We fit out robot arms for research laboratories that work with tools and containers made for people. We need a dexterous five-finger robot hand for them, a left one, with 20 driven joints, delivered in a glove and on a bench stand.

1. Volume: 300 a year.
2. Size in the glove: at most 230 mm from the wrist face to the longest fingertip. The palm is at most 110 mm wide without the thumb. The four fingers are at most 28 mm across from the middle joint outward, so that they enter handles.
3. Mass: at most 800 g with the glove, without the stand.
4. Everything that moves the joints sits beyond the wrist face. Only the supply and data leads leave the hand.
5. Motion: each finger's three bending joints reach at least 85° toward the palm, and each finger swings at least 25° to both sides. The thumb comes across the palm with its pad facing the finger pads.
6. Speed: any joint crosses its whole range within half a second at 12 V.
7. Force: 15 N pressed with the middle of any digit's pad, and 3 kg hung on one hooked finger. Both must be held for as long as the user likes, also when the supply fails.
8. Connections: two M4 screws, 16 mm apart, into the wrist face; 12 to 20 V DC through an XT30 plug; data through USB Type-C. The mean draw when moving is 24 W at 12 V.
9. Surroundings: indoor laboratory, IP40. The set may get knocked off an 800 mm bench.
10. Stand: standing free with the hand open, it must not tip under a 5 N push at the fingertips.
11. Maker: a precision machine shop that assembles by hand. It can order simple moulds for rubber, but no dies for metal or hard plastic.

---

## What 15 N asks of each joint

I number the finger joints from the palm: F1 bends the knuckle, F2 swings it, F3 and F4 bend the rest. The thumb has T1 to T4. A finger measures 5 + 44 + 30 + 27 mm from F1 to its tip, and the middle of its pad lies 19 mm past F4.

- Pressing, F1: 15 N x 98 mm = 1.47 N m. F3: 15 N x 49 mm = 0.74 N m.
- Hooking 3 kg at the F3 crook: 29.4 N x 49 mm = 1.44 N m at F1, just under pressing. With the load out at F4, F3 bears 29.4 N x 30 mm = 0.88 N m.
- Holding without supply: the gearing itself must lock.

## Where the drives go, and what locks them

| Choice | Taken | Rejected, and why |
|---|---|---|
| Place of the motors | in the segments, the metacarpals and the thumb gearbox | Cords from motors in the palm: on a pulley of 6 mm radius, F1 needs 1.47 / 0.006 = 245 N of cord pull, and the cords for F3 and F4 change length whenever F1 or F2 moves |
| Last gear stage | single-start worm | A bevel stage of the same ratio at 95 % efficiency lifts F3's lasting torque to 0.64 N m. That is still short of 0.74, and the grip opens when the supply fails |
| F1 | worm wheel 13 mm from the axis, driving a toothed sector | A full wheel on the axis has a tip radius of 6.5 mm, and F2's axis is only 5 mm away |
| F2 | spur pair that steps aside to the worm | The worm must lie 6.4 mm beside the hinge. With the motor in line there, the segment reaches 6.4 + 5 + 2 = 13.4 mm to one side. With the neighbour's 7 mm, that fills 20.4 of the 21 mm pitch |

The worms' lead angle is 4.8°. They lock while tooth friction stays above about 0.08; I count on 0.10. A fifth less could drop a held load on someone, so before release the worms and wheels must get finer teeth at the same size, which makes the lead angle smaller. How fine has to be worked out, since it costs speed and tooth strength, and lets T2's motor push harder on thrust bearings that its peak already overloads.

## Two motors in a 44 mm segment

A 10 mm motor leaves 2 mm walls in a tube 14 mm wide. The tube is 16.4 mm deep, because each motor's driver board lies in a slot beside it. The first segment holds two motors back to back, and its length is their sum: 9 to the first motor's face, 15.5 and 13.5 for the motors, 0.6 between them, and 5.4 to F3, which makes 44 mm.

Each drive in a segment is a stack of short milled pieces on two long M1.6 screws. Every bore is therefore shallow and open to the cutter.

## Torque and speed, axis by axis

Joint torque = motor torque x ratio x efficiency. For F3 at peak: 4.5 mN m x 600 x 0.33 = 0.89 N m.

| Axis | Needed at 15 N | Peak / lasting, N m | Idle speed at 12 V |
|---|---|---|---|
| F1 | 1.47 | 2.13 / 0.64 | 385°/s |
| F2, sideways | 1.40 | 1.04 / 0.33 | 446°/s |
| F3, T3 | 0.74 | 0.89 / 0.30 | 600°/s |
| F4, T4 | 0.29 | 0.89 / 0.30 | 600°/s |
| T1 | 1.74 | 2.14 / 0.64 | 450°/s |
| T2 | 1.44 | 1.69 / 0.56 | 480°/s |

The lasting torque is set by heat. The hand presses with peak torque for up to a third of a second, then the worms hold without current. F2 presses only 11 N sideways. Pads press in the bending direction, which doesn't load F2; whether 15 N is also needed sideways must be asked of the buyer, and would take a stronger swing gearmotor.

## Small teeth under large forces

The small wheel has a pitch radius of 4 mm. The hinge's bushes lose 7 %, so at F2's peak its teeth take 1.04 / 0.93 / 0.004 = 280 N, or 273 MPa at the root with two teeth sharing. Hard-drawn phosphor bronze yields at 450 MPa and slides well on steel, so 14 wheels are bronze.

T2 takes 1.69 / 0.93 / 0.004 = 454 N and 444 MPa, too close to yield. Its wheel is of case-hardened steel, as are T1's and the four F1 idlers. These are phosphated, because steel slides on steel there.

Thrust ball bearings on both sides of each worm take the axial force. The small ones bear 440 N standing, so T2's peak overloads them by 3 %. Pressing 15 N takes only 1.44 / 0.93 / 0.004 = 387 N, so T2's driver must get a lower current limit before release.

## A thumb that faces the fingers

T1 swings the thumb across the palm through 100°, and T2 lifts it through 80°. A ring between T2 and T3 twists the outer thumb by 45°, which turns the pad toward the fingers. A pin in T1's shaft stops it 3° past each end.

## Pieces, materials, processes

At 300 hands a year without dies, metal is cut from bar and plate.

| Pieces | Material | Process, and what it asks |
|---|---|---|
| Metacarpals, knuckle cheeks and crosses, heads, rings, forks, tips, thumb gearbox, flange and yoke | 7075-T6 | milled; bores open to an end, slots open to a side |
| Palm frame, stand | 6061-T6 | milled |
| Palm and back shells | 6061-T6, black anodised | milled; 1.2 mm floors, thicker tall sides on the palm shell |
| Worms, sectors, steel wheels, spur gears | 16MnCr5 | turned, teeth cut, hardened to 60 HRC |
| Bronze wheels, bushes, guides | phosphor bronze | turned; wheels throated by a plunged hob of the worm's size |
| Hinge and knuckle shafts | 42CrMo4 | 3 mm hexagon bar, sawn and tapped |
| Hinge sleeves, swing shafts, T1 shaft | 42CrMo4 | turned |
| Wheel and idler guards | stainless 304 | bent strip |
| Main board, driver boards | FR4 | etched and reflowed |
| Pads, fingertip caps | silicone | press moulded |

Bought: gearmotors and thrust bearings, both made to order; magnets, T1's ball bearings, screws, connectors, glove.

## Wires across moving joints

Three-wire leads run from driver to driver along each digit. They cross the bending hinges beyond the knuckle on their axes, where motion neither pulls nor folds them. At the knuckle the lead lies in a trough of the metacarpal, and a bow behind takes up F1 and F2. Silicone beads tie the wires beside their plugs.

Each digit has an 8 A fuse and the main board one of 20 A. With all axes at rated torque and full speed, I estimate 4.5 A a digit, or 22.5 A in all, so the controller slows the axes to keep the sum under 15 A, three quarters of what the main fuse bears.

## Building and repairing it

1. Slide shim, bearing and worm on the motor's shaft, and bond the motor into its head.
2. Close the stack, slide the driver in from the side, and screw it down.
3. Fit wheel, sleeves and fork, and push the hexagon shaft through with retaining compound.
4. Join the segments, then the cheeks at the knuckle.
5. Screw the fingers and the thumb gearbox to the palm frame; add the main board and shells.
6. Fit the outer thumb, pads, glove and stand.

To change a finger, take the hand off its stand, then remove the glove, the outer thumb, both shells and the main board; after that, two screws free it. Heat frees the bonded joints, but can weaken the 7075-T6 and the magnets, so a compound that lets go at a heat they bear has to be chosen.

## Against the brief

| Need | Verdict |
|---|---|
| 230 / 110 / 28 mm | met: 204, 94 and 25 mm |
| 800 g | met by estimate: 2.13 kg in all, less 1.4 kg of stand, leaves about 0.7 kg |
| Drives beyond the wrist | met: as the hand stands, the lowest motor lies 40 mm past the wrist face, the main board 8.5 mm; only the supply and USB leads leave the hand |
| 85° bends, 25° swing | met: 95° and 98°; 30° each way. Neighbours must make room, which the controller sees to |
| Thumb faces the fingers | by geometry; reach to the little finger to be tested |
| Half a second | F1 is slowest: 125 / 385 = 0.32 s idle. To be tested with acceleration and load, and with the finer teeth, which slow it |
| 15 N | met by calculation, with at most 85 % of peak (T2); to be tested |
| 3 kg | to be tested; by calculation 1.44 of F1's 2.13 N m in the F3 crook, but 0.88 of F3's 0.89 N m with the load out at F4. There, a finger straight up to F4 also asks 2.32 N m of F1, which its worm may hold but its motor can't lift. What the finer teeth add to F1 and F3 has to be worked out; if it is too little, both need stronger gearmotors |
| Holding without supply | missed until the worms and wheels have the finer teeth: a held load slips once friction falls from 0.10 to about 0.08. To be tested with them, also under vibration |
| M4, XT30, USB Type-C | met: two M4 threads 16 mm apart; at 12 to 20 V in, the rail stays under 22.5 V, and the drivers bear 24 V |
| 24 W mean | to be tested |
| IP40 | to be tested, in the glove |
| 800 mm fall | missed if the set lands on a finger; locked worms can't yield, so the teeth take the shock. The fall brings 2.13 x 9.81 x 0.8 = 17 J, but a bronze wheel yields at 1.04 / 0.93 x 450 / 273 = 1.84 N m, which is 32 N at the tip for F3, and less with finer teeth. Before release, the stand needs a springy guard bow that reaches past the open hand and lands first; on a stiff one, the fingers' own weight would still strain the teeth. Its shape, stiffness and spring travel have to be worked out, it must be drop-tested, and the tipping sum redone with it |
| 5 N push | met: 2.13 x 9.81 x 0.076 m / 0.238 m = 6.7 N toward the front, the nearest edge. Four 6.6 mm holes bolt the base down for harder work |
| Shop, 300 a year | no dies: met. 300 a year isn't shown: the hours per hand have to be worked out against the shop's capacity. The gearmotors depend on one supplier, so a second must be found |

The weak spots are T2's steel pair, whose wear needs a life test, its thrust bearings, and the bronze flanks, which yield a little at 15 N as they bed in. If the shop cuts the wheels with straight flanks, they bear on less of their width, the bronze ones until run in and the hardened ones for good. The model still has the coarser teeth, and its stand has no guard bow yet.

design.py (build123d, millimetres) builds the pieces and their assembly, and ends with product, the parts list, where each made piece names the folder of its shop programs. Its other words: bodies: what moves as one, the first standing still; joins: how the copies of a body hold; joints: a tree, each at 0 in the pose drawn; couples: gears, screws, belts and cables; cables: drawn only; order: each copy with the way it comes from, and how far; show: about six seconds of the product at work; slings: cloth or cord fast to two bodies; yearly: how many are made in a year; spec: the ratings, loads, sizes and flows of such a product; drives: what moves each axis; tools: tool points with their payload; tolerances: datums, sizes and fits that matter, by piece. Part 1 of 4:

FILE: design.py
"""Five-finger robot hand with twenty geared drives, left, in its glove, on its stand."""

import functools
import math
from collections import defaultdict

from build123d import *


# A digit's frame: z runs along it, x along its hinges, y toward the back of the hand.
# ---- Axes
KNUCKLE_STEP = 5  # F1 to F2
FIRST_LINK = 44
MIDDLE_LINK = 30
PAD_TIP = 27
THUMB_LINK = 47
THUMB_TWIST = 45  # T3 against T2, about the motors' axis: it turns the thumb's pad toward the fingers
F1_RANGE, F2_RANGE, BEND_RANGE = (-30, 95), (-30, 30), (-32, 98)  # each axis alone; the controller keeps neighbouring digits apart
T1_RANGE, T2_RANGE = (-5, 95), (10, 90)
# knuckle over the wrist face, fan of the metacarpal, and F1 to F4 as it stands
FINGERS = {
    "index": ((-30, -3, 95), -3, (0, 4.5, 0, 0)),
    "middle": ((-8.5, -1, 92), 1, (2, 7.5, 2, 0)),
    "ring": ((12.5, -2, 84), 5, (8, 11, 13, 9)),
    "little": ((33.5, -4, 81), 9, (5, 23, 0, 0)),
}
THUMB_AT = (-9.5, -17.5, 37)  # middle of the T1 wheel
THUMB_TURN = 30  # T1 against x
THUMB_POSE = (0, 45, -25, -5)

# ---- Drives: gearmotor, worm and wheel, in two sizes
PRESSURE = 20
BACKLASH = 0.03
GLUE_GAP = 0.03
PRESS, PIN_PRESS, BUSH_PRESS = 0.01, 0.02, 0.03  # interference of bearings, pins and bushes
LEAD_IN, EDGE = 0.3, 0.1  # on seats and shaft ends, and on thrust faces
FLAT, SHAFT_PLAY = 0.25, 0.03  # of the worms' shafts
GUIDE_NOSE, END_WALL, SPIGOT_WALL = 0.8, 0.8, 0.4
# Each worm lies between two thrust ball bearings with grooved washers, ordered half as thick as the stock series. They bear 440 N standing (the large ones 520),
# and the worst peak, T2's, is 420 N. Their housing washers have radial room, since the gearmotor and the end guide centre the shaft
THRUST_T, THRUST_BALL, SHAFT_WASHER, HOUSING_WASHER = 1.5, 0.8, 0.45, 0.3
SHIM = (3, 6, 0.2)  # DIN 988; chosen for each drive from 0.1 to 0.3, to leave the worm its end play
END_PLAY = 0.04
MOTOR_ROOM = 0.3  # behind each motor, so that the stack closes on its own faces
WHEEL_TEETH, IDLER_TEETH, SECTOR_TEETH = 20, 24, 28
WHEEL_FACE, WHEEL_TAPER = 4, 0.4  # the teeth's ends fall back from root to tip, clear of the slot's corners
LARGE_FACES, LARGE_HUB, LARGE_HUB_HALF, MAGNET_SHOULDER = (-2, 1.5), 8, 2.64, (9, 2)  # the shoulder keeps the magnet off the rim
MAGNET, LARGE_MAGNET = (8, 6, 0.6), (10.5, LARGE_HUB, 0.6)
SPUR_MODULE, PINION_TEETH, GEAR_TEETH = 0.3, 27, 17
PINION_FLATS, PINION_SHAFT = 4, 4.8  # the swing gearmotor's shaft ends in a hexagon, bedded in retaining compound in its pinion


class Drive:
    """The sizes of one worm stage. Its worm lies along z, `centres` behind the wheel; the gearmotor follows toward -z.
    throat: how deep the wheel's flanks are hollowed; thrust: the bearings' outside, ball circle and number of balls."""

    def __init__(self, module, worm_d, worm_half, teeth, throat, slot_half, shaft, pilot, thrust, motor_d, nose, rotor_d):
        self.module, self.worm_d, self.worm_half, self.teeth, self.throat = module, worm_d, worm_half, teeth, throat
        self.shaft, self.pilot, self.motor_d, self.nose, self.rotor_d = shaft, pilot, motor_d, nose, rotor_d
        self.thrust_d, self.ball_circle, self.balls = thrust
        self.lead = math.pi * module
        self.helix = math.degrees(math.atan(module / worm_d))
        self.centres = (worm_d + module * teeth) / 2
        self.chamber_d = worm_d + 2 * module + 0.7
        self.hub_d = worm_d - 2.5 * module - 0.1
        self.spigot_d = pilot + 2 * SPIGOT_WALL
        self.guide_d = self.ball_circle - THRUST_BALL - 2 * EDGE
        self.seat = worm_half + THRUST_T  # floor of the worm's chamber; the shim lies as far on the other side
        self.end = self.seat + END_WALL
        self.front = -self.seat - SHIM[2] - nose  # the gearmotor's face
        self.slot_half = slot_half
        self.slot_floor = module * (teeth / 2 + 1) + 0.2
        self.guard_r = self.slot_floor + 0.1


class Gearmotor:
    """A brushless motor with its planetary reducer. torque: what the motor gives for good, and peak for a third of a second, in mNm; rpm: its idle speed at 12 V."""

    def __init__(self, name, drive, reducer, stator, ratio, stages, torque, peak, rpm, shaft=None):
        self.name, self.drive, self.reducer, self.stator, self.ratio, self.stages = name, drive, reducer, stator, ratio, stages
        self.torque, self.peak, self.rpm, self.shaft = torque, peak, rpm, shaft or drive.shaft
        self.length = reducer + stator
        self.rear = drive.front - self.length


SMALL = Drive(module=0.4, worm_d=4.8, worm_half=2.3, teeth=WHEEL_TEETH, throat=0.13, slot_half=2.1, shaft=2.5, pilot=2, thrust=(5.6, 4.1, 15), motor_d=10, nose=1.4, rotor_d=5.4)
LARGE = Drive(module=0.5, worm_d=6, worm_half=3.2, teeth=IDLER_TEETH, throat=0.1, slot_half=2.7, shaft=3, pilot=2.5, thrust=(6.2, 4.6, 17), motor_d=12, nose=2.1, rotor_d=7)
BEND_MOTOR = Gearmotor("Bend gearmotor", SMALL, reducer=5, stator=8.5, ratio=30, stages=2, torque=1.5, peak=4.5, rpm=60000)
SWING_MOTOR = Gearmotor("Swing gearmotor", SMALL, reducer=7, stator=8.5, ratio=64, stages=3, torque=1.5, peak=4.7, rpm=60000, shaft=PINION_SHAFT)
THUMB_MOTOR = Gearmotor("Thumb gearmotor", SMALL, reducer=5, stator=16, ratio=30, stages=2, torque=2.8, peak=8.5, rpm=48000)
LARGE_MOTOR = Gearmotor("Large gearmotor", LARGE, reducer=6.5, stator=9.5, ratio=25, stages=2, torque=3, peak=10, rpm=45000)
EFFICIENCY = {"planets": 0.9, "worm": 0.44, "spur": 0.92, "bushes": 0.93}  # of each stage, greased, with its bearings
LARGE_REAR = LARGE_MOTOR.rear
MOTOR_Y = SMALL.centres
GUARD_T, GUARD_LEG, GUARD_SPAN, LARGE_GUARD_SPAN = 0.6, 0.7, 134, 78

# ---- Segments
WIDTH = 14
PALMAR, DORSAL = -4.2, 12.2
PALMAR_R, DORSAL_R = 4, 5.5
CHANNEL_W, CHANNEL_H, CHANNEL_Y, CHANNEL_R = 9.5, 3.6, -1.1, 1.1  # the driver board lies against its closed side; the other is the slot for its flex
STACK_X, STACK_Y, STACK_HOLE = 5.3, 2.3, 1.7  # the two long screws of each stack
STACK_SCREW, SWING_SCREW = 14, 16
SHOULDER, HEAD_FOOT = -4.7, -9
TONGUE_HALF, TONGUE_R, HEAD_END = 4, 5.3, SMALL.end
GLUE_HOLE, GLUE_HOLE_Z = 1.2, -7
RING_H = 3.5  # two rings lie round each motor
CUP_TOP = HEAD_FOOT - 2 * RING_H
NOTCH_W, NOTCH_H = 2.6, 2.5  # over the motor's terminals
FORK_GAP, FORK_ROOT, FORK_LEAD_IN, LEAD_GROOVE = 9.6, 9.5, 0.4, 5
BOSS_R, BOSS_HALF = 4, 7.5
SINK_PLAY, SINK_HALF = 0.6, 6.8
TIP_LENGTH, TIP_HALF, TIP_NECK, TIP_T = 22, 4.5, 15.5, 6
TIP_WINDOW, TIP_WINDOW_Z, TIP_HOLE, TIP_HOLE_Z = (5, 3.4), 13, 2, 19
TIP_SIDE_HOLES = [(2, (3, TIP_HOLE_Z)), (1.2, (4.6, 8))]
# Each hinge: a hexagon bar, bedded in retaining compound in its wheel and its fork, carries two steel sleeves that run in bronze bushes
HINGE_FLATS, HINGE_HEAD, HINGE_DRAW = 3, (4.6, 0.6), 0.2  # across flats; the end screws' head; how much shorter the bar is than what they clamp
BUSH_D, BUSH_BORE, BUSH_CONE, BUSH_PLAY = 6, 5, 0.4, 0.05  # pressing the bush in takes up half of that play
BUSH_LENGTH = TONGUE_HALF - SMALL.slot_half
COLLAR_T, SIDE_PLAY = 0.75, 0.04
JOURNAL = TONGUE_HALF + SIDE_PLAY - WHEEL_FACE / 2
SLEEVE = JOURNAL + COLLAR_T
THUMB_BEARING = (5, 11, 4, 12.6, 0.8)  # MF115ZZ: bore, outside, width, flange, its thickness
THUMB_SEAT, BEARING_PLAY = THUMB_BEARING[1] - PRESS, 0.01
BEARING_SHIM = 0.15  # lies on each bearing's inner ring and is drawn as one with it
TAPS = {1.4: (1.1, 0.3), 1.6: (1.25, 0.35), 2: (1.6, 0.4), 2.5: (2.05, 0.45), 4: (3.3, 0.7), 5: (4.2, 0.8)}  # core and pitch
STACK_TAP, END_TAP, END_SCREW = 3.3, 3.5, 3

# ---- Knuckle
SWING_WORM = (-SMALL.centres, 8.2)
SWING_LUGS = ((-4.8, -2.9), (10.3, DORSAL))
SWING_R, SWING_CASE_R = 3, 3.9
SWING_TOP = 10
SWING_SHOULDER = -SHOULDER
PINION_Z, PINION_T, PINION_ROOM = 5.6, 1.5, 9.1
GEAR_TOP, SWING_FRONT = 7.2, 9
SWING_SHIM = GEAR_TOP + THRUST_T
SWING_CHAMBER, SWING_BUSH_Z, SWING_BUSH_T = 6, 3.3, 2.1  # the gear's hub runs in a bush, which stands on a step of the worm's chamber
EAR_T, EAR_PEG, PEG_H = 1.2, SMALL.chamber_d - EDGE, SWING_TOP - SWING_SHIM - SHIM[2]
CENTRE_FOOT = SWING_TOP + 2 * RING_H
KNUCKLE_SPAN = 17
CROSS_R, CROSS_HALF, CROSS_TOP_R, CROSS_HUB, CROSS_PALM = 2.8, 5.9, 2.5, 4.8, -2
SECTOR_T, SECTOR_TOP, SECTOR_BACK = 4, 0.8, 71
SECTOR_KEY, KEY_EDGES, KEY_PLAY = 2.5, (-2.3, -1.7, 2.4), 0.02  # its shoulder drives the cross by the roof of the slot
IDLER_LEAN = 14.5
IDLER_PIN, IDLER_BUSH = (3, 16), (5, 3.04)  # the bush is bedded in retaining compound, which takes up what hardening moves the idler's bore
IDLER_REACH = LARGE.module * (IDLER_TEETH + SECTOR_TEETH) / 2
IDLER_Y, IDLER_Z = IDLER_REACH * math.sin(math.radians(IDLER_LEAN)), -IDLER_REACH * math.cos(math.radians(IDLER_LEAN))
# The metacarpal stands in the large drive's frame: the idler at the origin, the palm toward +y.
META_HALF, META_FRONT, META_BACK, META_R = 6.8, 16, -4.25, 5
META_TOP, META_STEP = LARGE.end, -5.2
SLOT_DEPTH, SLOT_END, SLOT_R = 6, 7.1, 1.6  # round a large wheel
META_CHANNEL_Y = 0.45
META_TAIL, META_TAIL_W, META_TAIL_T = -37.5, 7, 2.9
META_SCREWS = (-14.5, -34)
META_WAY, META_WAY_TOP = 5.4, -2.6  # floor and upper edge of the lead's way round the side
# With F1 and F2 both at their lower ends, the swing head's worm case dips into the metacarpal's corner. The lead passes under it in a trough, and a rib keeps it off the idler
TROUGH_FLOOR, RIB_TOP, RIB_T = 2.2, 4, 0.8
RAMP_FOOT, RAMP_ANGLE, RAMP_R = -3, 35, 4  # where the trough rises toward the cross
CHEEK_T, CHEEK_TOP, CHEEK_FOOT, CHEEK_NECK = 1.7, -7.5, -17.5, (-5, 1)
CHEEK_PIN, CHEEK_TAP = IDLER_PIN[0] + 0.02, 4
CHEEK_SCREWS = [(14.25, 2), (14.25, -2.2)]
GREASE_SCREW, GREASE_HEAD = 3, 3.8  # in the metacarpal's face; it shuts the hole through which the worm is greased
DOWEL, DOWEL_AT, DOWEL_DEPTH, DOWEL_PLAY = (2, 6), (12.3, -0.1), 3.5, 0.04  # clocks each cheek about the idler pin; held by retaining compound

# ---- Thumb base, in the large drive's frame with x toward the palm's middle
BOX_FACE, BOX_HALF, BOX_END, BOX_BOTTOM = -9, 6.8, 8, -9
BOX_REAR_WALL, BOX_BORE = 5.9, 7
BOX_GRIP, BOX_TAP, FLANGE_TAP = 3.5, 4.3, 3.6
BOX_SCREWS = [(-3.6, -11.3), (3.2, -18)]
SADDLE, SADDLE_PLAY = 1, 0.03  # the recess by which the gearbox straddles its pillar
FLANGE_T, FLANGE_BOSS_D, FLANGE_BOSS_T, EAR_R = 2, 14, 4, 2.2
FLANGE_EARS = [(y, z) for y in (-7, 7) for z in (-5.5, 5.5)]
FLANGE_SEAT = THUMB_BEARING[2] - THUMB_BEARING[4] + 0.2
SPIGOT_D, SPIGOT_T = 13, 1.2
YOKE_OUT = -BOX_FACE + FLANGE_BOSS_T + THUMB_BEARING[4] + BEARING_SHIM
YOKE_D, YOKE_T, YOKE_SINK = 15, 4.5, (6.4, 1)
YOKE_DRAW = 0.3  # the shaft ends this far under its screw's head, so that the screw clamps yoke, shim and bearing against the collar
YOKE_HINGE = (-20, 9)
YOKE_HOLE, YOKE_HOLES = 1.6, [(-13.6, 6.4), (-10.6, 3.6)]
THUMB_SHAFT, THUMB_COLLAR, THUMB_TAP, YOKE_END = 5, 6.4, 5.8, 0.3 - YOKE_OUT
WHEEL_FLATS, YOKE_FLATS, WHEEL_ROOM = 5.2, 4.3, 0.08  # the shaft's two hexagons, bedded in retaining compound; the wheel's has more room, since it goes on blind and in mesh
# a pin through the shaft's collar swings in a pocket of the gearbox, and stops T1 just past its range
STOP_PIN, STOP_X, STOP_REACH, STOP_POCKET, STOP_MARGIN = (2.5, 8), -5.6, 5.2, 12.6, 3

# ---- Palm, from the wrist face
FOOT_W, FOOT_H, FOOT_R, FOOT_FRONT = 49, 8, 8, -13.5
PLATE_FRONT, PLATE_BACK, PLATE_WEB = 2.5, 9.5, 7
PLATE_OUTLINE = [(-FOOT_W / 2, 0), (FOOT_W / 2, 0), (FOOT_W / 2, 18), (32.5, 40), (36, 54), (36, 57), (23, 59.8), (7, 62), (3, 64.5), (-2, 69.4), (-22, 69.8), (-26, 72), (-35, 72), (-34.5, 62), (-29.5, 40), (-FOOT_W / 2, 22)]
PLATE_POCKET = ((6, 19), (30, 18))  # middle, size
PLATE_WINDOW = ((-18.75, 42), (11.7, 34))
PILLAR, PILLAR_FRONT, FRAME_R = (-21.5, -12.5), -12, 3.2  # carries the thumb's gearbox
WRIST_HOLES = [(2, -4), (18, -4)]
FRAME_TAPS = {"wrist": 5.5, "face": 4.6, "palm shell": 6.2, "back shell": 3.8, "board": 3.6}  # depths
FACE_SCREW_X, FACE_SCREW_Z, FACE_HEAD, SHELL_HEAD = 12, 2.5, 4.7, 4.48
FACE_NOTCH = 3.4  # the face screws pass the palm shell in notches that are open to its foot
POWER_Y, POWER_Z, POWER_FLOOR = 3, 4, 0.2
POWER_SLOT, POWER_RISER = ((19, POWER_Z), (22, 5.6)), ((12, 9), (10, 15.6))
SHELL_WALL, SHELL_SPLIT, SHELL_GAP, SHELL_FOOT = 1.2, 3, 0.15, 0.2
# height, thumb side, little-finger side, front, back, fullness on the thumb side and on the other
SHELL_ROWS = [
    (0, -27, 27, -16.3, 15.5, 4, 4),
    (12, -29, 29, -16.4, 16.5, 4, 4.5),
    (25, -31.5, 32, -17.5, 16.5, 3.5, 4.5),
    (38, -34, 36, -19.5, 16.5, 3, 5.5),
    (50, -36.5, 39, -20.5, 16, 3.5, 6.5),
    (62, -38.5, 40.5, -20.5, 15, 5, 6.5),
    (75, -39.5, 41, -19.5, 14, 5, 6),
]
# The palm shell's sides stand 23 high on the mill, so they are thicker than its floor; the room's corners are fuller by as much as keeps them clear of the metacarpals
# for each row: wall of the sides, added fullness on the thumb side and on the other
SHELL_SIDES = [(1.9, 0.4, 0.4), (3.2, 0.6, 0.6), (3.5, 0.6, 0.6), (2.8, 0.3, 0.9), (2.4, 0.4, 1.2), (2.3, 0.8, 1), (2.7, 0.7, 0.7)]
SHELL_CREST = [(-45, 72), (-26, 73), (-10, 72.5), (4, 68), (18, 62), (32, 59), (46, 57.5)]
# the swelling over the thumb's gearbox, outside and inside: height, crest x, run-out toward the thumb and away, level half length, run-out along
MOUND = {0: (12, -13.5, 13.5, 29, 7, 22), SHELL_WALL: (11.9, -12.7, 12.4, 27, 6.5, 21.5)}
THUMB_WINDOW = ((-20, 37), (15, 21), 3.2)
SHELL_POSTS, POST_D, BOSS_D, POST_SEAT, FLARE_R = [(-18.8, 66), (1, 60)], 5, 6.6, 12.5, 3.2
POST_TAP = 5
LEDGE = [(FOOT_FRONT, -8), (FOOT_FRONT, 7.5), (-15.5, 11.5), (-21.5, 16.5)]
POWER_NOTCH = (20, 40, -1, 7.2), 3.2
SHELL_SCREW_Z, SHELL_SEAT = 4, (-16, 14.9)  # the two screws at the wrist: height, and y of their heads
LAMP_AT, LAMP_D = (0, 12), 3  # the light pipe covers all three diodes
BOARD_SIZE, BOARD_AT, BOARD_T, BOARD_Y, BOARD_R = (48, 32), (0, 24.5), 1, 10.5, 2
POWER_PADS, POWER_PITCH = (10.2, 12), 4
BOARD_SCREWS = [(-21, 11.5), (21, 29), (-8, 29)]
USB_Z, USB_Y, USB_MOUTH = 15, BOARD_Y + BOARD_T + 1.6, BOARD_SIZE[0] / 2 + 0.8  # USB Type-C socket
USB_PLUG = (11.6, 6, 11)
USB_WINDOW = (BOARD_SIZE[0] / 2 - 6, 40, USB_Z - USB_PLUG[0] / 2 - 0.4, USB_Z + USB_PLUG[0] / 2 + 0.4), USB_Y - USB_PLUG[1] / 2 - 0.3
BRAKE_AT, BRAKE_PITCH, BRAKE_PAD = (-9.9, 17.75), 3.9, (8, 16, 0.35)  # four brake resistors under the main board give their heat to the frame
INLET_AT, INLET_PAD = (0.5, 18.5), (10, 10, BOARD_Y - PLATE_BACK)  # so do the two soft-start transistors, through their vias
DRIVER_SIZE, DRIVER_T, DRIVER_END, LARGE_DRIVER_END = (CHANNEL_W, 14), 0.8, -5, LARGE.front - 0.2
HEAT_PAD = ((0, -1.75), (7, 10))  # under each driver, over its bridge and the ground copper round it
HEAT_PAD_CORNER, BRIDGE = (-0.7, -3.2), (3.2, 0.9)  # the pad is cut away beyond that corner, for the tall capacitors; width and depth of the bridge's bed in it
# A nut is soldered under each driver's Hall chip, and screwed to the housing that carries the hinge. Its height leaves 0.35 over the tallest capacitor
NUT_D, NUT_H, NUT_BACK = 3, (CHANNEL_H - DRIVER_T) / 2, 1.9
DRIVER_SCREW, DRIVER_GRIP = (1.4, 2, 2.5, 0.4), 0.9  # thread, length, head and its height; the wall under the head
DRIVER_HOLE, DRIVER_SINK = 1.6, 2.8

# ---- Stand
BASE, BASE_Y, BASE_R = (160, 190, 12), 35, 8
RISER, RISER_Y, RISER_R = (107, 76, 17), 8, 8
RISER_SCREWS = [(x, RISER_Y + y) for x in (-45, 45) for y in (-29, 29)]
RISER_GRIP, STAND_GRIP, WRIST_GRIP = 11, 7.5, 2  # under the screws' heads
RISER_RELIEF, UPRIGHT_TAP = 3.5, 7
BASE_HOLES = [(x, BASE_Y + y) for x in (-66, 66) for y in (-82, 82)]
BLOCK, BLOCK_FRONT, BLOCK_WALL, BLOCK_FLOOR = (60, 40, 14), -22, 5.5, 5
BLOCK_SCREWS = [(-22, 9), (24, -10)]
UPRIGHT, UPRIGHT_Y, UPRIGHT_R = (87, 10, 26), 25, 5
UPRIGHT_SCREWS = [(-18, UPRIGHT_Y), (18, UPRIGHT_Y)]
GROMMET_X, GROMMET_Z, GROMMET = 32, 9, (10, 7, 4)
RISER_TOP = BASE[2] + RISER[2]
WRIST = RISER_TOP + BLOCK_FLOOR

# ---- Pads and glove
PAD_R, PAD_Y, PAD_GRIP = 10.3, 3, 0.05
SHORT_PAD, LONG_PAD = 11, 22
CAP_ROWS = [(10, FORK_ROOT + 0.3), (9.6, 14), (8.2, 21), (5.4, 25.4)]
CLOTH = 0.9
GLOVE_DEPTH = 11.7
# thumb side and little-finger side (x, z), front, back
GLOVE_PALM = [
    ((-35, 43.4), (34, 43.4), -20, 19),
    ((-37, 52), (36.5, 52), -21.5, 20),
    ((-39, 63), (38.5, 62), -23, 20),
    ((-42, 76), (42, 73), -24, 20),
    ((-44, 89), (45.5, 83), -24, 19.5),
    ((-44.5, 103), (47.5, 93), -24, 19),
    ((-45, 117), (48, 103), -22.5, 18),
    ((-45.2, 131.5), (49, 113.5), -20.5, 16.5),
]
GLOVE_FULL = 3.6
HEM, HEM_T = 4, 0.5
WEB_FEET = [-19.5, 2, 23]  # where the creases between the fingers begin
WEBS = [(-16.7, 166), (10, 158.5), (40, 153.5)]
GLOVE_SIDES = ([(-44.8, 140), (-44, 148.5), (-43, 157), (-42.3, 166)], [(52, 120), (55.4, 126.5), (59, 133.3), (62.6, 140)])
CREASE = [0, 0.3, 0.6, 0.88, 0.997]
SEAM, SEAM_LEAN = 4.8, -2.8  # where a finger's last panel begins, past F3
# half widths toward the thumb and away from it: at F3, at the seam, at F4, and 12 and 21 along the tip; then the tip's reach and lean
GLOVE_FINGERS = {
    "index": ([(12.2, 12), (12.1, 13), (11.4, 12.2), (12.2, 12.5), (11.2, 10.2)], 30, -1),
    "middle": ([(11.8, 12.1), (12.2, 12.4), (11.2, 11.7), (11.3, 11.9), (10.1, 10.7)], 29.5, 0.5),
    "ring": ([(11.6, 12.7), (12.2, 12.3), (11.6, 11.5), (11.2, 11.5), (9.8, 10.5)], 29, 2),
    "little": ([(11.7, 13.2), (12.1, 12.6), (11.3, 11.9), (11.1, 12.3), (9.6, 12.6)], 33.5, 2.5),
}
# the ball of the thumb: outer edge, inner edge, half depth
GLOVE_THENAR = [
    ((-25, -12, 46), (8, -12, 46), 7),
    ((-33, -17, 56), (16, -14, 57), 17.5),
    ((-38, -23, 67), (17, -15, 72), 20),
    ((-42.5, -30, 79), (9, -18, 90), 20),
    ((-48, -34, 88), (-12, -27, 105), 17.5),
    ((-55, -37.5, 97), (-29, -35, 116), 14),
]
THUMB_SEAM = (7, 8, -12, 3)  # round T1, where the thumb's panel is set in: in front, above, below, corner
GLOVE_THUMB = ([(11.7, 18), (11.6, 16), (11.6, 13.8), (11.5, 13), (11.7, 13.2), (11.2, 12.4), (10.3, 10.5)], 34, -2.5)
TAB, TAB_AT, TAB_LEAN = (8, 24, 23), (-41, -1, 60), -12

# ---- Leads
BOOT, SOCKET_Z = 33, 36.5
DIGIT_SOCKETS = {"index": -20, "middle": -12, "thumb": -4, "ring": 4, "little": 20}  # x on the main board
SOCKET, SOCKET_WALL, PLUG_CAP = (2.2, 4, 0.7), 0.4, 0.9  # board-to-flex power connector, 10 A, 0.7 mm mated height
# The motor's connector has eight poles: three phases, return, the rotor's sine and cosine, thermistor and 3.3 V.
# It is wider than a lead's, and its tongue is on the driver, so that neither plug goes on the other's place
MOTOR_SOCKET, MOTOR_POLES, MOTOR_PITCH, CONTACT = (2.8, 4.2), 8, 0.7, (0.3, 0.5)
LEAD_BOND = (1.6, 3.4, 1.4)  # a bead of adhesive ties a hinge's lead to the slot's roof, so that its flexing doesn't reach the plug
FLEX_T, FLEX_W = 0.15, 2.2
WING_W, WING_Y, WING_TAB = 3, 0.2, 1.1  # the flex on a driver's edge; its three sockets face out of the slot
WING_SOCKETS = {"front": -4.6, "motor": -8.9, "rear": -13.2}  # from the board's end
WING_X = DRIVER_SIZE[0] / 2 + FLEX_T
POWER_WIRE, LINE_WIRE = 0.9, 0.5  # 0.25 and 0.05 mm2 of 0.03 mm copper-silver strands in fluoropolymer, for moving joints
WIRE_PITCH, WIRE_H = (POWER_WIRE + LINE_WIRE) / 2, SOCKET[2] + PLUG_CAP / 2
WIRE_X = WING_X + WIRE_H
PLUG_AT = (104, 155, 5.1)
POWER_LEAD = [((19 + BOOT, POWER_Y, WRIST + POWER_Z), (1, 0, 0.15)), ((77, 5, 43), (1, 0.2, 0.08)), ((117, 35, 39), (1, 1, -0.25)), ((143, 95, 23), (0.1, 1, -0.3)), ((128, 148, 10), (-1, 0.7, -0.3)), (PLUG_AT, (-1, 0, -0.1))]
USB_LEAD = [((45, USB_Y, WRIST + USB_Z), (1, -0.3, -0.2)), ((63, -3, 43), (1, -0.7, -0.4)), ((81, -7, 35), (1, 0.3, -0.25)), ((90, 8, 34), (0, 1, 0.2)), ((72, 35, 50), (-0.8, 0.5, 0.6)), ((42, 45, 55), (-1, 0.2, 0)), ((5, 60, 40), (-0.6, 0.7, -0.7)), ((-12, 100, 14.1), (0, 1, 0)), ((-12, 131, 14.1), (0, 1, -0.05)), ((-12, 185, 2), (0, 1, 0))]


# ================================================================ Sketches and features that pieces share
def sind(angle):
    return math.sin(math.radians(angle))


def cosd(angle):
    return math.cos(math.radians(angle))


def level(z):
    return Plane.XY.offset(z)


def side(x):
    """The plane across a hinge; its sketch has y and z."""
    return Plane.YZ.offset(x)


def front(y):
    """The plane parallel to the palm; its sketch has x and z, and it faces -y."""
    return Plane.XZ.offset(-y)


def disc(d, *centres):
    with BuildSketch() as sketch:
        with Locations(*(centres or [(0, 0)])):
            Circle(d / 2)
    return sketch.sketch


def box(u0, u1, v0, v1, low=0, high=None):
    """A rectangle whose lower and upper corners have those radii."""
    with BuildSketch() as sketch:
        with Locations(((u0 + u1) / 2, (v0 + v1) / 2)):
            Rectangle(abs(u1 - u0), abs(v1 - v0))
        for v, radius in ((min(v0, v1), low), (max(v0, v1), low if high is None else high)):
            if radius:
                fillet([p for p in sketch.vertices() if abs(p.Y - v) < 1e-6], radius)
    return sketch.sketch


def window(middle, size, radius):
    return box(middle[0] - size[0] / 2, middle[0] + size[0] / 2, middle[1] - size[1] / 2, middle[1] + size[1] / 2, radius)


def lug(centre, radius, *corners):
    """A round end, drawn on by two tangents to the first and the last corner; corners run anticlockwise."""
    touch = []
    for (u, v), hand in ((corners[-1], 1), (corners[0], -1)):
        angle = math.atan2(v - centre[1], u - centre[0]) + hand * math.acos(radius / math.dist((u, v), centre))
        touch.append((centre[0] + radius * math.cos(angle), centre[1] + radius * math.sin(angle)))
    with BuildSketch() as sketch:
        with BuildLine():
            Polyline(touch[1], *corners, touch[0])
            TangentArc(touch[0], touch[1], tangent=Vector(touch[0]) - Vector(corners[-1]))
        make_face()
    return sketch.sketch


def hexagon(flats):
    """One flat faces +x."""
    with BuildSketch() as sketch:
        RegularPolygon(flats / 2, 6, major_radius=False, rotation=30)
    return sketch.sketch


def flatted(d):
    """The section of a hole with its flat, which faces +x."""
    with BuildSketch() as sketch:
        Circle(d / 2)
        with PolarLocations(d - FLAT, 1):
            Rectangle(d, d, mode=Mode.SUBTRACT)
    return sketch.sketch


def prism(sketch, plane, height):
    with BuildPart() as part:
        extrude(plane * sketch, height, dir=plane.z_dir)
    return part.part


def turned(*outline):
    """A body of revolution about z, from its (radius, z) corners."""
    with BuildPart() as part:
        with BuildSketch(Plane.XZ):
            with BuildLine():
                Polyline(*outline, close=True)
            make_face()
        revolve(axis=Axis.Z)
    return part.part


def tube(outside, inside, z0, z1):
    return turned((inside / 2, z0), (outside / 2, z0), (outside / 2, z1), (inside / 2, z1))


def drill_depth(d, depth):
    return depth + 1.5 * TAPS[d][1] + 0.075


def tapped(d, depth, at, into):
    """A blind thread with its core hole and the drill's point."""
    core, bottom = TAPS[d][0] / 2, drill_depth(d, depth)
    return Plane(at, z_dir=into).location * turned((0, 0), (d / 2, 0), (d / 2, depth), (core, depth), (core, bottom), (0, bottom + core * math.tan(math.radians(20))))


def bore(d, depth, at, into):
    return Plane(at, z_dir=into).location * tube(d, 0, 0, depth)


def seat(d, depth, at, into, lead_in=LEAD_IN):
    """A round seat with its lead-in."""
    return Plane(at, z_dir=into).location * turned((0, 0), (d / 2 + lead_in, 0), (d / 2, lead_in), (d / 2, depth), (0, depth))


def bush_seat(depth, at, into):
    """Its lead-in is the shoulder for the bush's cone."""
    return seat(BUSH_D, depth, at, into, BUSH_CONE)


def mouth(d, at, into):
    """A 90 degree countersink, that wide at `at`."""
    return Plane(at, z_dir=into).location * turned((0, 0), (d / 2, 0), (0, d / 2))


def hex_mouth(flats):
    """Width of the lead-in of a hexagon hole: just over its corners."""
    return round(flats / cosd(30) + 2 * EDGE, 1)


def hex_hole(flats, z0, z1):
    """Takes a hexagon of that size, with a lead-in at both ends."""
    with BuildPart() as part:
        extrude(level(z0) * hexagon(flats + GLUE_GAP), z1 - z0)
        add([mouth(hex_mouth(flats), (0, 0, z), (0, 0, way)) for z, way in ((z0, 1), (z1, -1))])
    return part.part


def flatted_hole(d, z0, z1, lead_in):
    with BuildPart() as part:
        extrude(level(z0) * flatted(d), z1 - z0)
        add([mouth(d + 2 * lead_in, (0, 0, z), (0, 0, way)) for z, way in ((z0, 1), (z1, -1))])
    return part.part


def countersunk(d, head, depth, at, into):
    """Clearance hole and 90 degree seat for a head whose top lies at `at`."""
    hole = 0.55 * d
    return Plane(at, z_dir=into).location * turned((0, -2), (head / 2 + 2, -2), (hole, head / 2 - hole), (hole, depth), (0, depth))


def teeth_outline(module, teeth, fuller=0):
    """Involute teeth, the first on +x; each flank stands out by `fuller`."""
    pitch = module * teeth / 2
    base, tip, root = pitch * cosd(PRESSURE), pitch + module, pitch - 1.25 * module
    involute = lambda r: math.tan(a := math.acos(min(base / r, 1))) - a
    half = lambda r: (math.pi * module / 2 - BACKLASH + 2 * fuller) / (2 * pitch) + involute(pitch) - involute(r)
    start, edges = max(base, root), []
    for k in range(teeth):
        at = lambda r, hand, step=0: (r * math.cos(a := 2 * math.pi * (k + step) / teeth + hand * half(r)), r * math.sin(a))
        for hand in (-1, 1):
            edges.append(Edge.make_three_point_arc(at(start, hand), at((start + tip) / 2, hand), at(tip, hand)))
            if start > root:
                edges.append(Edge.make_line(at(root, hand), at(start, hand)))
        edges += [Edge.make_line(at(tip, -1), at(tip, 1)), Edge.make_line(at(root, 1), at(root, -1, 1))]
    return Wire(edges)


def toothed(module, teeth, height):
    """A spur gear on z = 0, with a tooth on +x."""
    return prism(Face(teeth_outline(module, teeth)), Plane.XY, height)


def throated(drive, teeth, z0, z1, hand=1):
    """Helical teeth whose flanks are hollow round the worm at z = 0, so that it bears along a line; with hand -1, the crowned teeth that mesh with those."""
    r, twist = drive.worm_d / 2, math.degrees(2 * math.tan(math.radians(drive.helix)) / (drive.module * teeth))
    fuller = lambda z: min((math.hypot(r, z) - r) * math.tan(math.radians(PRESSURE)), drive.throat)
    heights = [z0 + k / 2 for k in range(round(2 * (z1 - z0)) + 1)]
    return Solid.make_loft([Pos(0, 0, z) * Rot(0, 0, hand * twist * z) * teeth_outline(drive.module, teeth, hand * fuller(z)) for z in heights])


def tube_section():
    return box(-WIDTH / 2, WIDTH / 2, PALMAR, DORSAL, PALMAR_R, DORSAL_R)


def channel(hand=1):
    """The board's room, open to that side."""
    return box(-hand * CHANNEL_W / 2, hand * WIDTH, CHANNEL_Y - CHANNEL_H / 2, CHANNEL_Y + CHANNEL_H / 2, CHANNEL_R)


def motor_seat(face, depth, way=1, drive=SMALL):
    """Takes a motor or reducer; it opens at z = face."""
    return seat(drive.motor_d + GLUE_GAP, depth, (0, drive.centres, face), (0, 0, way))


STACK = [(-STACK_X, STACK_Y), (STACK_X, STACK_Y)]
ALONG_X = Plane.YZ.location  # lays a piece's z along a hinge, with its x toward the back of the hand
ALONG_Y = Plane((0, 0, 0), (-1, 0, 0), (0, 1, 0)).location  # the same along F2
UPSIDE_DOWN = Pos(0, 0, SWING_TOP + HEAD_FOOT) * Rot(0, 180, 0)  # the swing drive's stack, in a first segment
DRIVER, LARGE_DRIVER = Pos(0, CHANNEL_Y, DRIVER_END), Pos(0, META_CHANNEL_Y, LARGE_DRIVER_END)  # the middle of a board's front end
DRIVER_SEAT = (0, -CHANNEL_H / 2 - DRIVER_GRIP, -NUT_BACK)


def driver_screw_hole(driver):
    """Through the floor of a board's slot, with the head sunk."""
    return [driver * bore(DRIVER_HOLE, DRIVER_GRIP, DRIVER_SEAT, (0, 1, 0)), driver * bore(DRIVER_SINK, WIDTH, DRIVER_SEAT, (0, -1, 0))]


# ================================================================ Gearing
def worm_groove(drive):
    """Half widths of the worm's groove at its root and just outside its tip, with their radii."""
    at = lambda r: (drive.lead / 4 + (r - drive.worm_d / 2) * math.tan(math.radians(PRESSURE)), r)
    return at(drive.worm_d / 2 - 1.25 * drive.module), at(drive.worm_d / 2 + drive.module + 0.1)


def worm_blank(drive):
    """(radius, z) of the worm before its thread is cut."""
    tip, hub, end = drive.worm_d / 2 + drive.module, drive.hub_d / 2, drive.worm_half - END_PLAY / 2
    return [(hub, -end), (hub, EDGE - end), (tip, 0.6 - end), (tip, end - 0.6), (hub, end - EDGE), (hub, end)]


def worm(drive):
    """Single start, right-handed; the groove passes +x at z = 0."""
    (narrow, root), (wide, tip) = worm_groove(drive)
    blank = worm_blank(drive)
    with BuildPart() as groove:
        with BuildSketch(Plane.XZ):
            Polygon((root, -narrow), (tip, -wide), (tip, wide), (root, narrow), align=None)
        sweep(path=Edge.make_helix(drive.lead, drive.lead, root), is_frenet=True)
    with BuildPart() as part:
        add(Rot(0, 0, 45) * turned((0, blank[0][1]), *blank, (0, blank[-1][1])))
        for turn in range(-3, 3):
            add(Pos(0, 0, turn * drive.lead) * groove.part, mode=Mode.SUBTRACT)
        add(flatted_hole(drive.shaft, blank[0][1], blank[-1][1], EDGE), mode=Mode.SUBTRACT)
    return part.part


def make_worm():
    return worm(SMALL)


def make_large_worm():
    return worm(LARGE)


def wheel_end():
    """(radius, z) of a small wheel's side, from just under the teeth's root to their tip."""
    tip, half = SMALL.module * (SMALL.teeth / 2 + 1), WHEEL_FACE / 2
    return [(tip - 2.5 * SMALL.module, half), (tip, half - WHEEL_TAPER)]


# The wheels are gashed straight through, throated by a plunged hob of the worm's own size, and run in with their worms
def make_worm_wheel():
    (root, half), (tip, land) = wheel_end()
    with BuildPart() as part:
        add(throated(SMALL, SMALL.teeth, -half, half))
        rim = turned((root, half), (2 * tip - root, 2 * land - half), (2 * tip - root, WHEEL_FACE), (root, WHEEL_FACE))
        add([rim, mirror(rim, Plane.XY, mode=Mode.PRIVATE)], mode=Mode.SUBTRACT)
        add(hex_hole(HINGE_FLATS, -half, half), mode=Mode.SUBTRACT)
    return part.part


def make_thumb_swing_wheel():
    """T2's wheel: the bends' shape, in case-hardened steel for the longer motor. Its black coat tells it from the bronze ones"""
    return make_worm_wheel()


def large_wheel(hole):
    with BuildPart() as part:
        add(throated(LARGE, LARGE.teeth, *LARGE_FACES))
        extrude(disc(MAGNET_SHOULDER[0]), MAGNET_SHOULDER[1])
        extrude(disc(LARGE_HUB - GLUE_GAP), LARGE_HUB_HALF, both=True)
        add(hole, mode=Mode.SUBTRACT)
    return part.part


def make_idler_wheel():
    return large_wheel([seat(IDLER_BUSH[0], LARGE_HUB_HALF, (0, 0, -way * LARGE_HUB_HALF), (0, 0, way)) for way in (-1, 1)])


def make_thumb_wheel():
    return large_wheel(hex_hole(WHEEL_FLATS, -LARGE_HUB_HALF, LARGE_HUB_HALF))


def idler_bush_outline():
    r = (IDLER_BUSH[0] - GLUE_GAP) / 2
    return [(r, -LARGE_HUB_HALF), (r, LARGE_HUB_HALF - LEAD_IN), (r - LEAD_IN, LARGE_HUB_HALF)]


def make_idler_bush():
    hole = IDLER_BUSH[1] / 2
    return turned((hole, -LARGE_HUB_HALF), *idler_bush_outline(), (hole + LEAD_IN, LARGE_HUB_HALF), (hole, LARGE_HUB_HALF - LEAD_IN))


def sector_waste():
    """What is milled off the full gear; +x is the back of the hand, +y the fingertip."""
    far, (foot, palm, back), slope = 12, KEY_EDGES, -1 / math.tan(math.radians(SECTOR_BACK))
    with BuildSketch() as sketch:
        Polygon((back, back * slope), (far, far * slope), (far, far), (-far, far), (-far, SECTOR_TOP), (foot, SECTOR_TOP), (palm, SECTOR_KEY), (back, SECTOR_KEY), align=None)
    return sketch.sketch


def make_knuckle_sector():
    with BuildPart() as part:
        add(throated(LARGE, SECTOR_TEETH, -SECTOR_T / 2, SECTOR_T / 2, -1))
        extrude(sector_waste(), SECTOR_T, both=True, mode=Mode.SUBTRACT)
        add(hex_hole(HINGE_FLATS, -SECTOR_T / 2, SECTOR_T / 2), mode=Mode.SUBTRACT)
    return part.part


def make_swing_pinion():
    with BuildPart() as part:
        add(toothed(SPUR_MODULE, PINION_TEETH, PINION_T))
        add(hex_hole(PINION_FLATS, 0, PINION_T), mode=Mode.SUBTRACT)
    return part.part


GEAR_HUB = PINION_Z - SMALL.worm_half + END_PLAY / 2
GEAR_T = GEAR_TOP - PINION_Z - END_PLAY / 2


def make_swing_gear():
    with BuildPart() as part:
        add(toothed(SPUR_MODULE, GEAR_TEETH, GEAR_T))
        extrude(disc(SMALL.hub_d - SHAFT_PLAY), -GEAR_HUB)
        add(flatted_hole(SMALL.shaft, -GEAR_HUB, GEAR_T, EDGE), mode=Mode.SUBTRACT)
    return part.part


def make_swing_bush():
    with BuildPart() as part:
        extrude(disc(SMALL.chamber_d - GLUE_GAP), SWING_BUSH_T)
        add(seat(SMALL.hub_d, SWING_BUSH_T, (0, 0, SWING_BUSH_T), (0, 0, -1)), mode=Mode.SUBTRACT)
    return part.part


def end_guide(drive):
    """The bush of the shaft's pilot. Its shoulder stands on the chamber's floor at z = 0, and its nose centres the thrust bearing."""
    with BuildPart() as part:
        extrude(disc(drive.guide_d), -GUIDE_NOSE)
        extrude(disc(drive.spigot_d - GLUE_GAP), END_WALL)
        add(seat(drive.pilot, GUIDE_NOSE + END_WALL, (0, 0, -GUIDE_NOSE), (0, 0, 1), EDGE), mode=Mode.SUBTRACT)
    return part.part


def make_end_guide():
    return end_guide(SMALL)


def make_large_end_guide():
    return end_guide(LARGE)


def guard(drive, span):
    """A strip bent about z, from -y on, with a short straight leg at each end."""
    section = Plane((0, 0, 0), (0, -1, 0), (-1, 0, 0)) * box(drive.guard_r, drive.guard_r + GUARD_T, 0.02 - drive.slot_half, drive.slot_half - 0.02)
    with BuildPart() as part:
        revolve(section, Axis.Z, span)
        extrude(section, GUARD_LEG, dir=(-1, 0, 0))
        extrude(Rot(0, 0, span) * section, GUARD_LEG, dir=(cosd(span), sind(span), 0))
    return part.part


def make_wheel_guard():
    return guard(SMALL, GUARD_SPAN)


def make_idler_guard():
    return guard(LARGE, LARGE_GUARD_SPAN)


# ================================================================ Shafts
HINGE_SPAN = 2 * SINK_HALF
KNUCKLE_SCREWS = KNUCKLE_SPAN + 2 * (SIDE_PLAY + COLLAR_T)
HEX_CHAMFER = 0.5


def hex_end():
    """(radius, depth) of the cone that leads a hinge's hexagon in."""
    corner = HINGE_FLATS / cosd(30) / 2
    return [(corner - HEX_CHAMFER, 0), (corner + EDGE, HEX_CHAMFER + EDGE)]


def hex_shaft(span):
    """Centred on z = 0, with a flat toward +y, and tapped at both ends."""
    half, ((small, _), (large, depth)) = (span - HINGE_DRAW) / 2, hex_end()
    with BuildPart() as part:
        extrude(Rot(0, 0, 90) * hexagon(HINGE_FLATS), half, both=True)
        add(turned((0, -half), (small, -half), (large, depth - half), (large, half - depth), (small, half), (0, half)), mode=Mode.INTERSECT)
        add([tapped(1.6, END_TAP, (0, 0, -way * half), (0, 0, way)) for way in (-1, 1)], mode=Mode.SUBTRACT)
    return part.part


def make_hinge_shaft():
    return hex_shaft(HINGE_SPAN)


def make_knuckle_shaft():
    return hex_shaft(KNUCKLE_SCREWS)


def bush_outline():
    r = (BUSH_D + BUSH_PRESS) / 2
    return [(r - 2 * EDGE, -BUSH_LENGTH), (r, 2 * EDGE - BUSH_LENGTH), (r, BUSH_PRESS / 2 - BUSH_CONE), (BUSH_D / 2 + BUSH_CONE, 0)]


def make_hinge_bush():
    """Pressed in until its cone seats, flush at z = 0. Its lead-in clears the corner of the sleeve's collar."""
    hole = BUSH_BORE / 2
    return turned((hole, -BUSH_LENGTH), *bush_outline(), (hole + 2 * EDGE, 0), (hole, -2 * EDGE))


def sleeve_outline():
    r, collar = (BUSH_BORE - BUSH_PLAY) / 2, (MAGNET[1] - GLUE_GAP) / 2
    return [(r - LEAD_IN, -JOURNAL), (r, LEAD_IN - JOURNAL), (r, 0), (collar, 0), (collar, COLLAR_T)]

def make_hinge_sleeve():
    """Its collar runs on the bush's face at z = 0, and carries the joint's magnet on one side of each hinge."""
    with BuildPart() as part:
        add(turned((0, -JOURNAL), *sleeve_outline(), (0, COLLAR_T)))
        add(hex_hole(HINGE_FLATS, -JOURNAL, COLLAR_T), mode=Mode.SUBTRACT)
    return part.part


def flat_at(d):
    return d / 2 - FLAT - SHAFT_PLAY / 2


def flat_cut(d, z0, z1):
    return prism(box(flat_at(d), d, -d, d), level(z0), z1 - z0)


def pilot_outline(drive):
    """(radius, z) of a worm shaft's end, from the worm's middle: the flat runs out in the step, and the journal beyond it is a full round."""
    r, pilot, end = (drive.shaft - SHAFT_PLAY) / 2, (drive.pilot - SHAFT_PLAY) / 2, drive.end - EDGE
    neck = drive.seat - GUIDE_NOSE - EDGE
    return [(r, neck - r + pilot), (pilot, neck), (pilot, end - 2 * EDGE), (pilot - 2 * EDGE, end)]


SWING_SHAFT_TOP = SWING_SHIM + EDGE


def swing_shaft_outline():
    r = (SMALL.shaft - SHAFT_PLAY) / 2
    return [*((radius, -z) for radius, z in pilot_outline(SMALL)[::-1]), (r, SWING_SHAFT_TOP - 2 * EDGE), (r - 2 * EDGE, SWING_SHAFT_TOP)]


def make_swing_shaft():
    """The worm's middle is z = 0."""
    outline = swing_shaft_outline()
    with BuildPart() as part:
        add(turned((0, outline[0][1]), *outline, (0, SWING_SHAFT_TOP)))
        add(flat_cut(SMALL.shaft, outline[2][1], SWING_SHAFT_TOP), mode=Mode.SUBTRACT)
    return part.part


# along the T1 axis, inward from the wheel's middle: the yoke's end, the collar, and the inner end, whose screw leaves the bearings their play
THUMB_STATIONS = (-YOKE_OUT - YOKE_T + YOKE_SINK[1] + YOKE_DRAW, BOX_FACE - FLANGE_BOSS_T + THUMB_BEARING[2] - THUMB_BEARING[4], -LARGE_HUB_HALF, BOX_REAR_WALL + THUMB_BEARING[4] + BEARING_SHIM + 0.05)
WHEEL_END = LARGE_HUB_HALF - EDGE


def thumb_shaft_outline():
    (a, b, _, d), r, collar = THUMB_STATIONS, (THUMB_SHAFT - BEARING_PLAY) / 2, THUMB_COLLAR / 2
    return [(r - 2 * LEAD_IN, a), (r, a + 2 * LEAD_IN), (r, b), (collar, b), (collar, WHEEL_END - collar + r), (r, WHEEL_END), (r, d - LEAD_IN), (r - LEAD_IN, d)]


def make_thumb_shaft():
    a, _, c, d = THUMB_STATIONS
    with BuildPart() as part:
        add(turned((0, a), *thumb_shaft_outline(), (0, d)))
        for flats, z0, z1 in ((YOKE_FLATS, a, YOKE_END), (WHEEL_FLATS - WHEEL_ROOM, c, WHEEL_END)):
            extrude(level(z0) * (disc(2 * THUMB_COLLAR) - hexagon(flats)), z1 - z0, mode=Mode.SUBTRACT)
        extrude(side(0) * disc(STOP_PIN[0] - PIN_PRESS, (0, STOP_X)), THUMB_COLLAR, both=True, mode=Mode.SUBTRACT)
        add([tapped(2.5, THUMB_TAP, (0, 0, a), (0, 0, 1)), tapped(2.5, THUMB_TAP, (0, 0, d), (0, 0, -1))], mode=Mode.SUBTRACT)
    return part.part


# ================================================================ Segments
def make_gear_head():
    """The end of a segment: barrel for the reducer, and tongue with the worm, the wheel and two bushes. The hinge is x."""
    with BuildPart() as part:
        extrude(level(SHOULDER) * box(-TONGUE_HALF, TONGUE_HALF, 0, MOTOR_Y + TONGUE_HALF, 0, TONGUE_HALF - 0.01), HEAD_END - SHOULDER)
        extrude(side(0) * box(PALMAR, 0, SHOULDER, 0), TONGUE_HALF, both=True)
        extrude(side(0) * disc(2 * TONGUE_R), TONGUE_HALF, both=True)
        extrude(level(HEAD_FOOT) * tube_section(), SHOULDER - HEAD_FOOT)
        add(motor_seat(HEAD_FOOT, SMALL.front - HEAD_FOOT), mode=Mode.SUBTRACT)
        extrude(level(HEAD_FOOT) * disc(SMALL.chamber_d, (0, MOTOR_Y)), SMALL.seat - HEAD_FOOT, mode=Mode.SUBTRACT)
        extrude(disc(SMALL.spigot_d, (0, MOTOR_Y)), TONGUE_R, mode=Mode.SUBTRACT)
        extrude(side(0) * disc(GLUE_HOLE, (MOTOR_Y, GLUE_HOLE_Z)), WIDTH, both=True, mode=Mode.SUBTRACT)  # the adhesive goes in here once the gearmotor is home
        extrude(level(HEAD_FOOT) * channel(), SHOULDER + 0.3 - HEAD_FOOT, mode=Mode.SUBTRACT)
        extrude(level(HEAD_FOOT) * disc(STACK_HOLE, *STACK), SHOULDER - HEAD_FOOT, mode=Mode.SUBTRACT)
        extrude(level(SHOULDER) * box(-SMALL.slot_half, SMALL.slot_half, -2 * TONGUE_R, SMALL.slot_floor, 0, 1.1), 3 * TONGUE_R, mode=Mode.SUBTRACT)
        add([bush_seat(TONGUE_HALF, (hand * TONGUE_HALF, 0, 0), (-hand, 0, 0)) for hand in (-1, 1)], mode=Mode.SUBTRACT)
        add(driver_screw_hole(DRIVER), mode=Mode.SUBTRACT)
    return part.part


def motor_ring(ear):
    with BuildPart() as part:
        extrude(tube_section(), RING_H)
        if ear:  # closes the swing worm's chamber; its peg backs the thrust bearing
            worm_at = (-SWING_WORM[0], SWING_WORM[1])
            extrude(level(RING_H - EAR_T) * disc(2 * SWING_CASE_R, worm_at), EAR_T)
            extrude(level(RING_H) * disc(EAR_PEG, worm_at), PEG_H)
        add([motor_seat(0, RING_H + PEG_H)] + [motor_seat(RING_H, RING_H / 2, -1)] * (not ear), mode=Mode.SUBTRACT)
        for hole in (channel(), disc(STACK_HOLE, *STACK)):
            extrude(hole, RING_H, mode=Mode.SUBTRACT)
    return part.part


def make_motor_ring():
    return motor_ring(False)


def make_swing_ring():
    return motor_ring(True)


def cheek_outline(root):
    return lug((0, 0), BOSS_R, (DORSAL - DORSAL_R, root), (PALMAR + PALMAR_R, root))


def fork_ears(outline, at=(0, 0), crown=-1):
    """The two ears of a fork, with bosses, sunk seats for the screw heads and the hexagon hole; their crowns, which face that way along z, are bevelled inside."""
    inside, top = FORK_GAP / 2, at[1] + crown * BOSS_R
    with BuildSketch() as bevel:
        Polygon(*[(-inside - FORK_LEAD_IN, top), (inside + FORK_LEAD_IN, top), (inside, top - crown * FORK_LEAD_IN), (-inside, top - crown * FORK_LEAD_IN)][::-crown], align=None)
    with BuildPart() as part:
        for hand in (-1, 1):
            extrude(side(hand * inside) * outline, WIDTH / 2 - inside, dir=(hand, 0, 0))
            extrude(side(hand * WIDTH / 2) * disc(2 * BOSS_R, at), BOSS_HALF - WIDTH / 2, dir=(hand, 0, 0))
            extrude(side(hand * SINK_HALF) * disc(HINGE_HEAD[0] + SINK_PLAY, at), WIDTH, dir=(hand, 0, 0), mode=Mode.SUBTRACT)
        extrude(front(at[0]) * bevel.sketch, BOSS_R, both=True, mode=Mode.SUBTRACT)
        add(Pos(0, *at) * ALONG_X * hex_hole(HINGE_FLATS, -SINK_HALF, SINK_HALF), mode=Mode.SUBTRACT)
    return part.part


def motor_cup(face, way, depth, slot, hand=1):
    """What a segment's end takes out for the back of a motor, its terminals and its board; it opens at z = face and goes `way`."""
    with BuildPart() as part:
        add(motor_seat(face, depth, way))
        extrude(level(face) * box(0, hand * WIDTH, MOTOR_Y - NOTCH_W / 2, MOTOR_Y + NOTCH_W / 2), NOTCH_H, dir=(0, 0, way))
        extrude(level(face) * channel(hand), slot, dir=(0, 0, way))
    return part.part


FORK_TOP = MIDDLE_LINK + CUP_TOP
CUP_DEPTH = CUP_TOP - BEND_MOTOR.rear + MOTOR_ROOM


def make_finger_fork():
    with BuildPart() as part:
        extrude(level(FORK_ROOT) * tube_section(), FORK_TOP - FORK_ROOT)
        add(fork_ears(cheek_outline(FORK_ROOT)))
        add(motor_cup(FORK_TOP, -1, CUP_DEPTH, FORK_TOP - FORK_ROOT), mode=Mode.SUBTRACT)
        extrude(level(FORK_ROOT) * (channel() & box(0, WIDTH, PALMAR, DORSAL)), LEAD_GROOVE - FORK_ROOT, mode=Mode.SUBTRACT)
        add([tapped(1.6, STACK_TAP, (x, y, FORK_TOP), (0, 0, -1)) for x, y in STACK], mode=Mode.SUBTRACT)
    return part.part


def tip_body():
    """The tip beyond its ears, without holes."""
    with BuildPart() as part:
        with BuildSketch(side(0)):
            Polygon((PALMAR + PALMAR_R, FORK_ROOT), (DORSAL - DORSAL_R, FORK_ROOT), (TIP_T, TIP_NECK), (TIP_T, TIP_LENGTH), (0, TIP_LENGTH), (0, TIP_NECK), align=None)
        extrude(amount=WIDTH / 2, both=True)
        fillet(part.edges().filter_by(Axis.X).group_by(Axis.Z)[-1].sort_by(Axis.Y)[-1], TIP_T * 2 / 3)
        half = [(WIDTH / 2, FORK_ROOT), (TIP_HALF, TIP_NECK), (TIP_HALF, TIP_LENGTH)]
        with BuildSketch(front(0)):
            Polygon(*half, *[(-x, z) for x, z in reversed(half)], align=None)
        extrude(amount=WIDTH, both=True, mode=Mode.INTERSECT)
    return part.part


def make_finger_tip():
    with BuildPart() as part:
        add(tip_body())
        add(fork_ears(cheek_outline(FORK_ROOT)))
        extrude(front(0) * window((0, TIP_WINDOW_Z), TIP_WINDOW, 1.1), WIDTH, both=True, mode=Mode.SUBTRACT)
        extrude(front(0) * disc(TIP_HOLE, (0, TIP_HOLE_Z)), WIDTH, both=True, mode=Mode.SUBTRACT)
        for d, at in TIP_SIDE_HOLES:
            extrude(side(0) * disc(d, at), WIDTH, both=True, mode=Mode.SUBTRACT)
    return part.part


CENTRE_H = FIRST_LINK + CUP_TOP - CENTRE_FOOT
CROSSING = 3.6  # where the two boards' slots overlap, and the lead changes sides
CENTRE_TAP = SWING_SHOULDER + SWING_SCREW - CENTRE_FOOT + 0.6


def make_centre_ring():
    """Joins the two drives of a first segment, back to back."""
    with BuildPart() as part:
        extrude(tube_section(), CENTRE_H)
        for face, way in ((0, 1), (CENTRE_H, -1)):
            add(motor_cup(face, way, CENTRE_H / 2, (CENTRE_H + CROSSING) / 2, -way), mode=Mode.SUBTRACT)
        for x, y in STACK:
            add([tapped(1.6, STACK_TAP, (x, y, CENTRE_H), (0, 0, -1)), tapped(1.6, CENTRE_TAP, (x, y, 0), (0, 0, 1))], mode=Mode.SUBTRACT)
    return part.part


TWIST_H, TWIST_CROSSING = THUMB_LINK + 2 * CUP_TOP, 2.4
TWIST = Pos(0, MOTOR_Y, 0) * Rot(0, 0, THUMB_TWIST) * Pos(0, -MOTOR_Y, 0)


def make_twist_ring():
    """Joins the thumb's swing and bend drives; its upper half is turned about the motors' axis."""
    with BuildPart() as part:
        for place, face, way in ((Location(), 0, 1), (TWIST, TWIST_H, -1)):
            add(place * prism(tube_section(), level(face), way * TWIST_H / 2))
        for place, face, way in ((Location(), 0, 1), (TWIST, TWIST_H, -1)):
            add(place * motor_cup(face, way, TWIST_H / 2, (TWIST_H + TWIST_CROSSING) / 2, -way), mode=Mode.SUBTRACT)
            add([place * tapped(1.6, STACK_TAP, (x, y, face), (0, 0, way)) for x, y in STACK], mode=Mode.SUBTRACT)
    return part.part
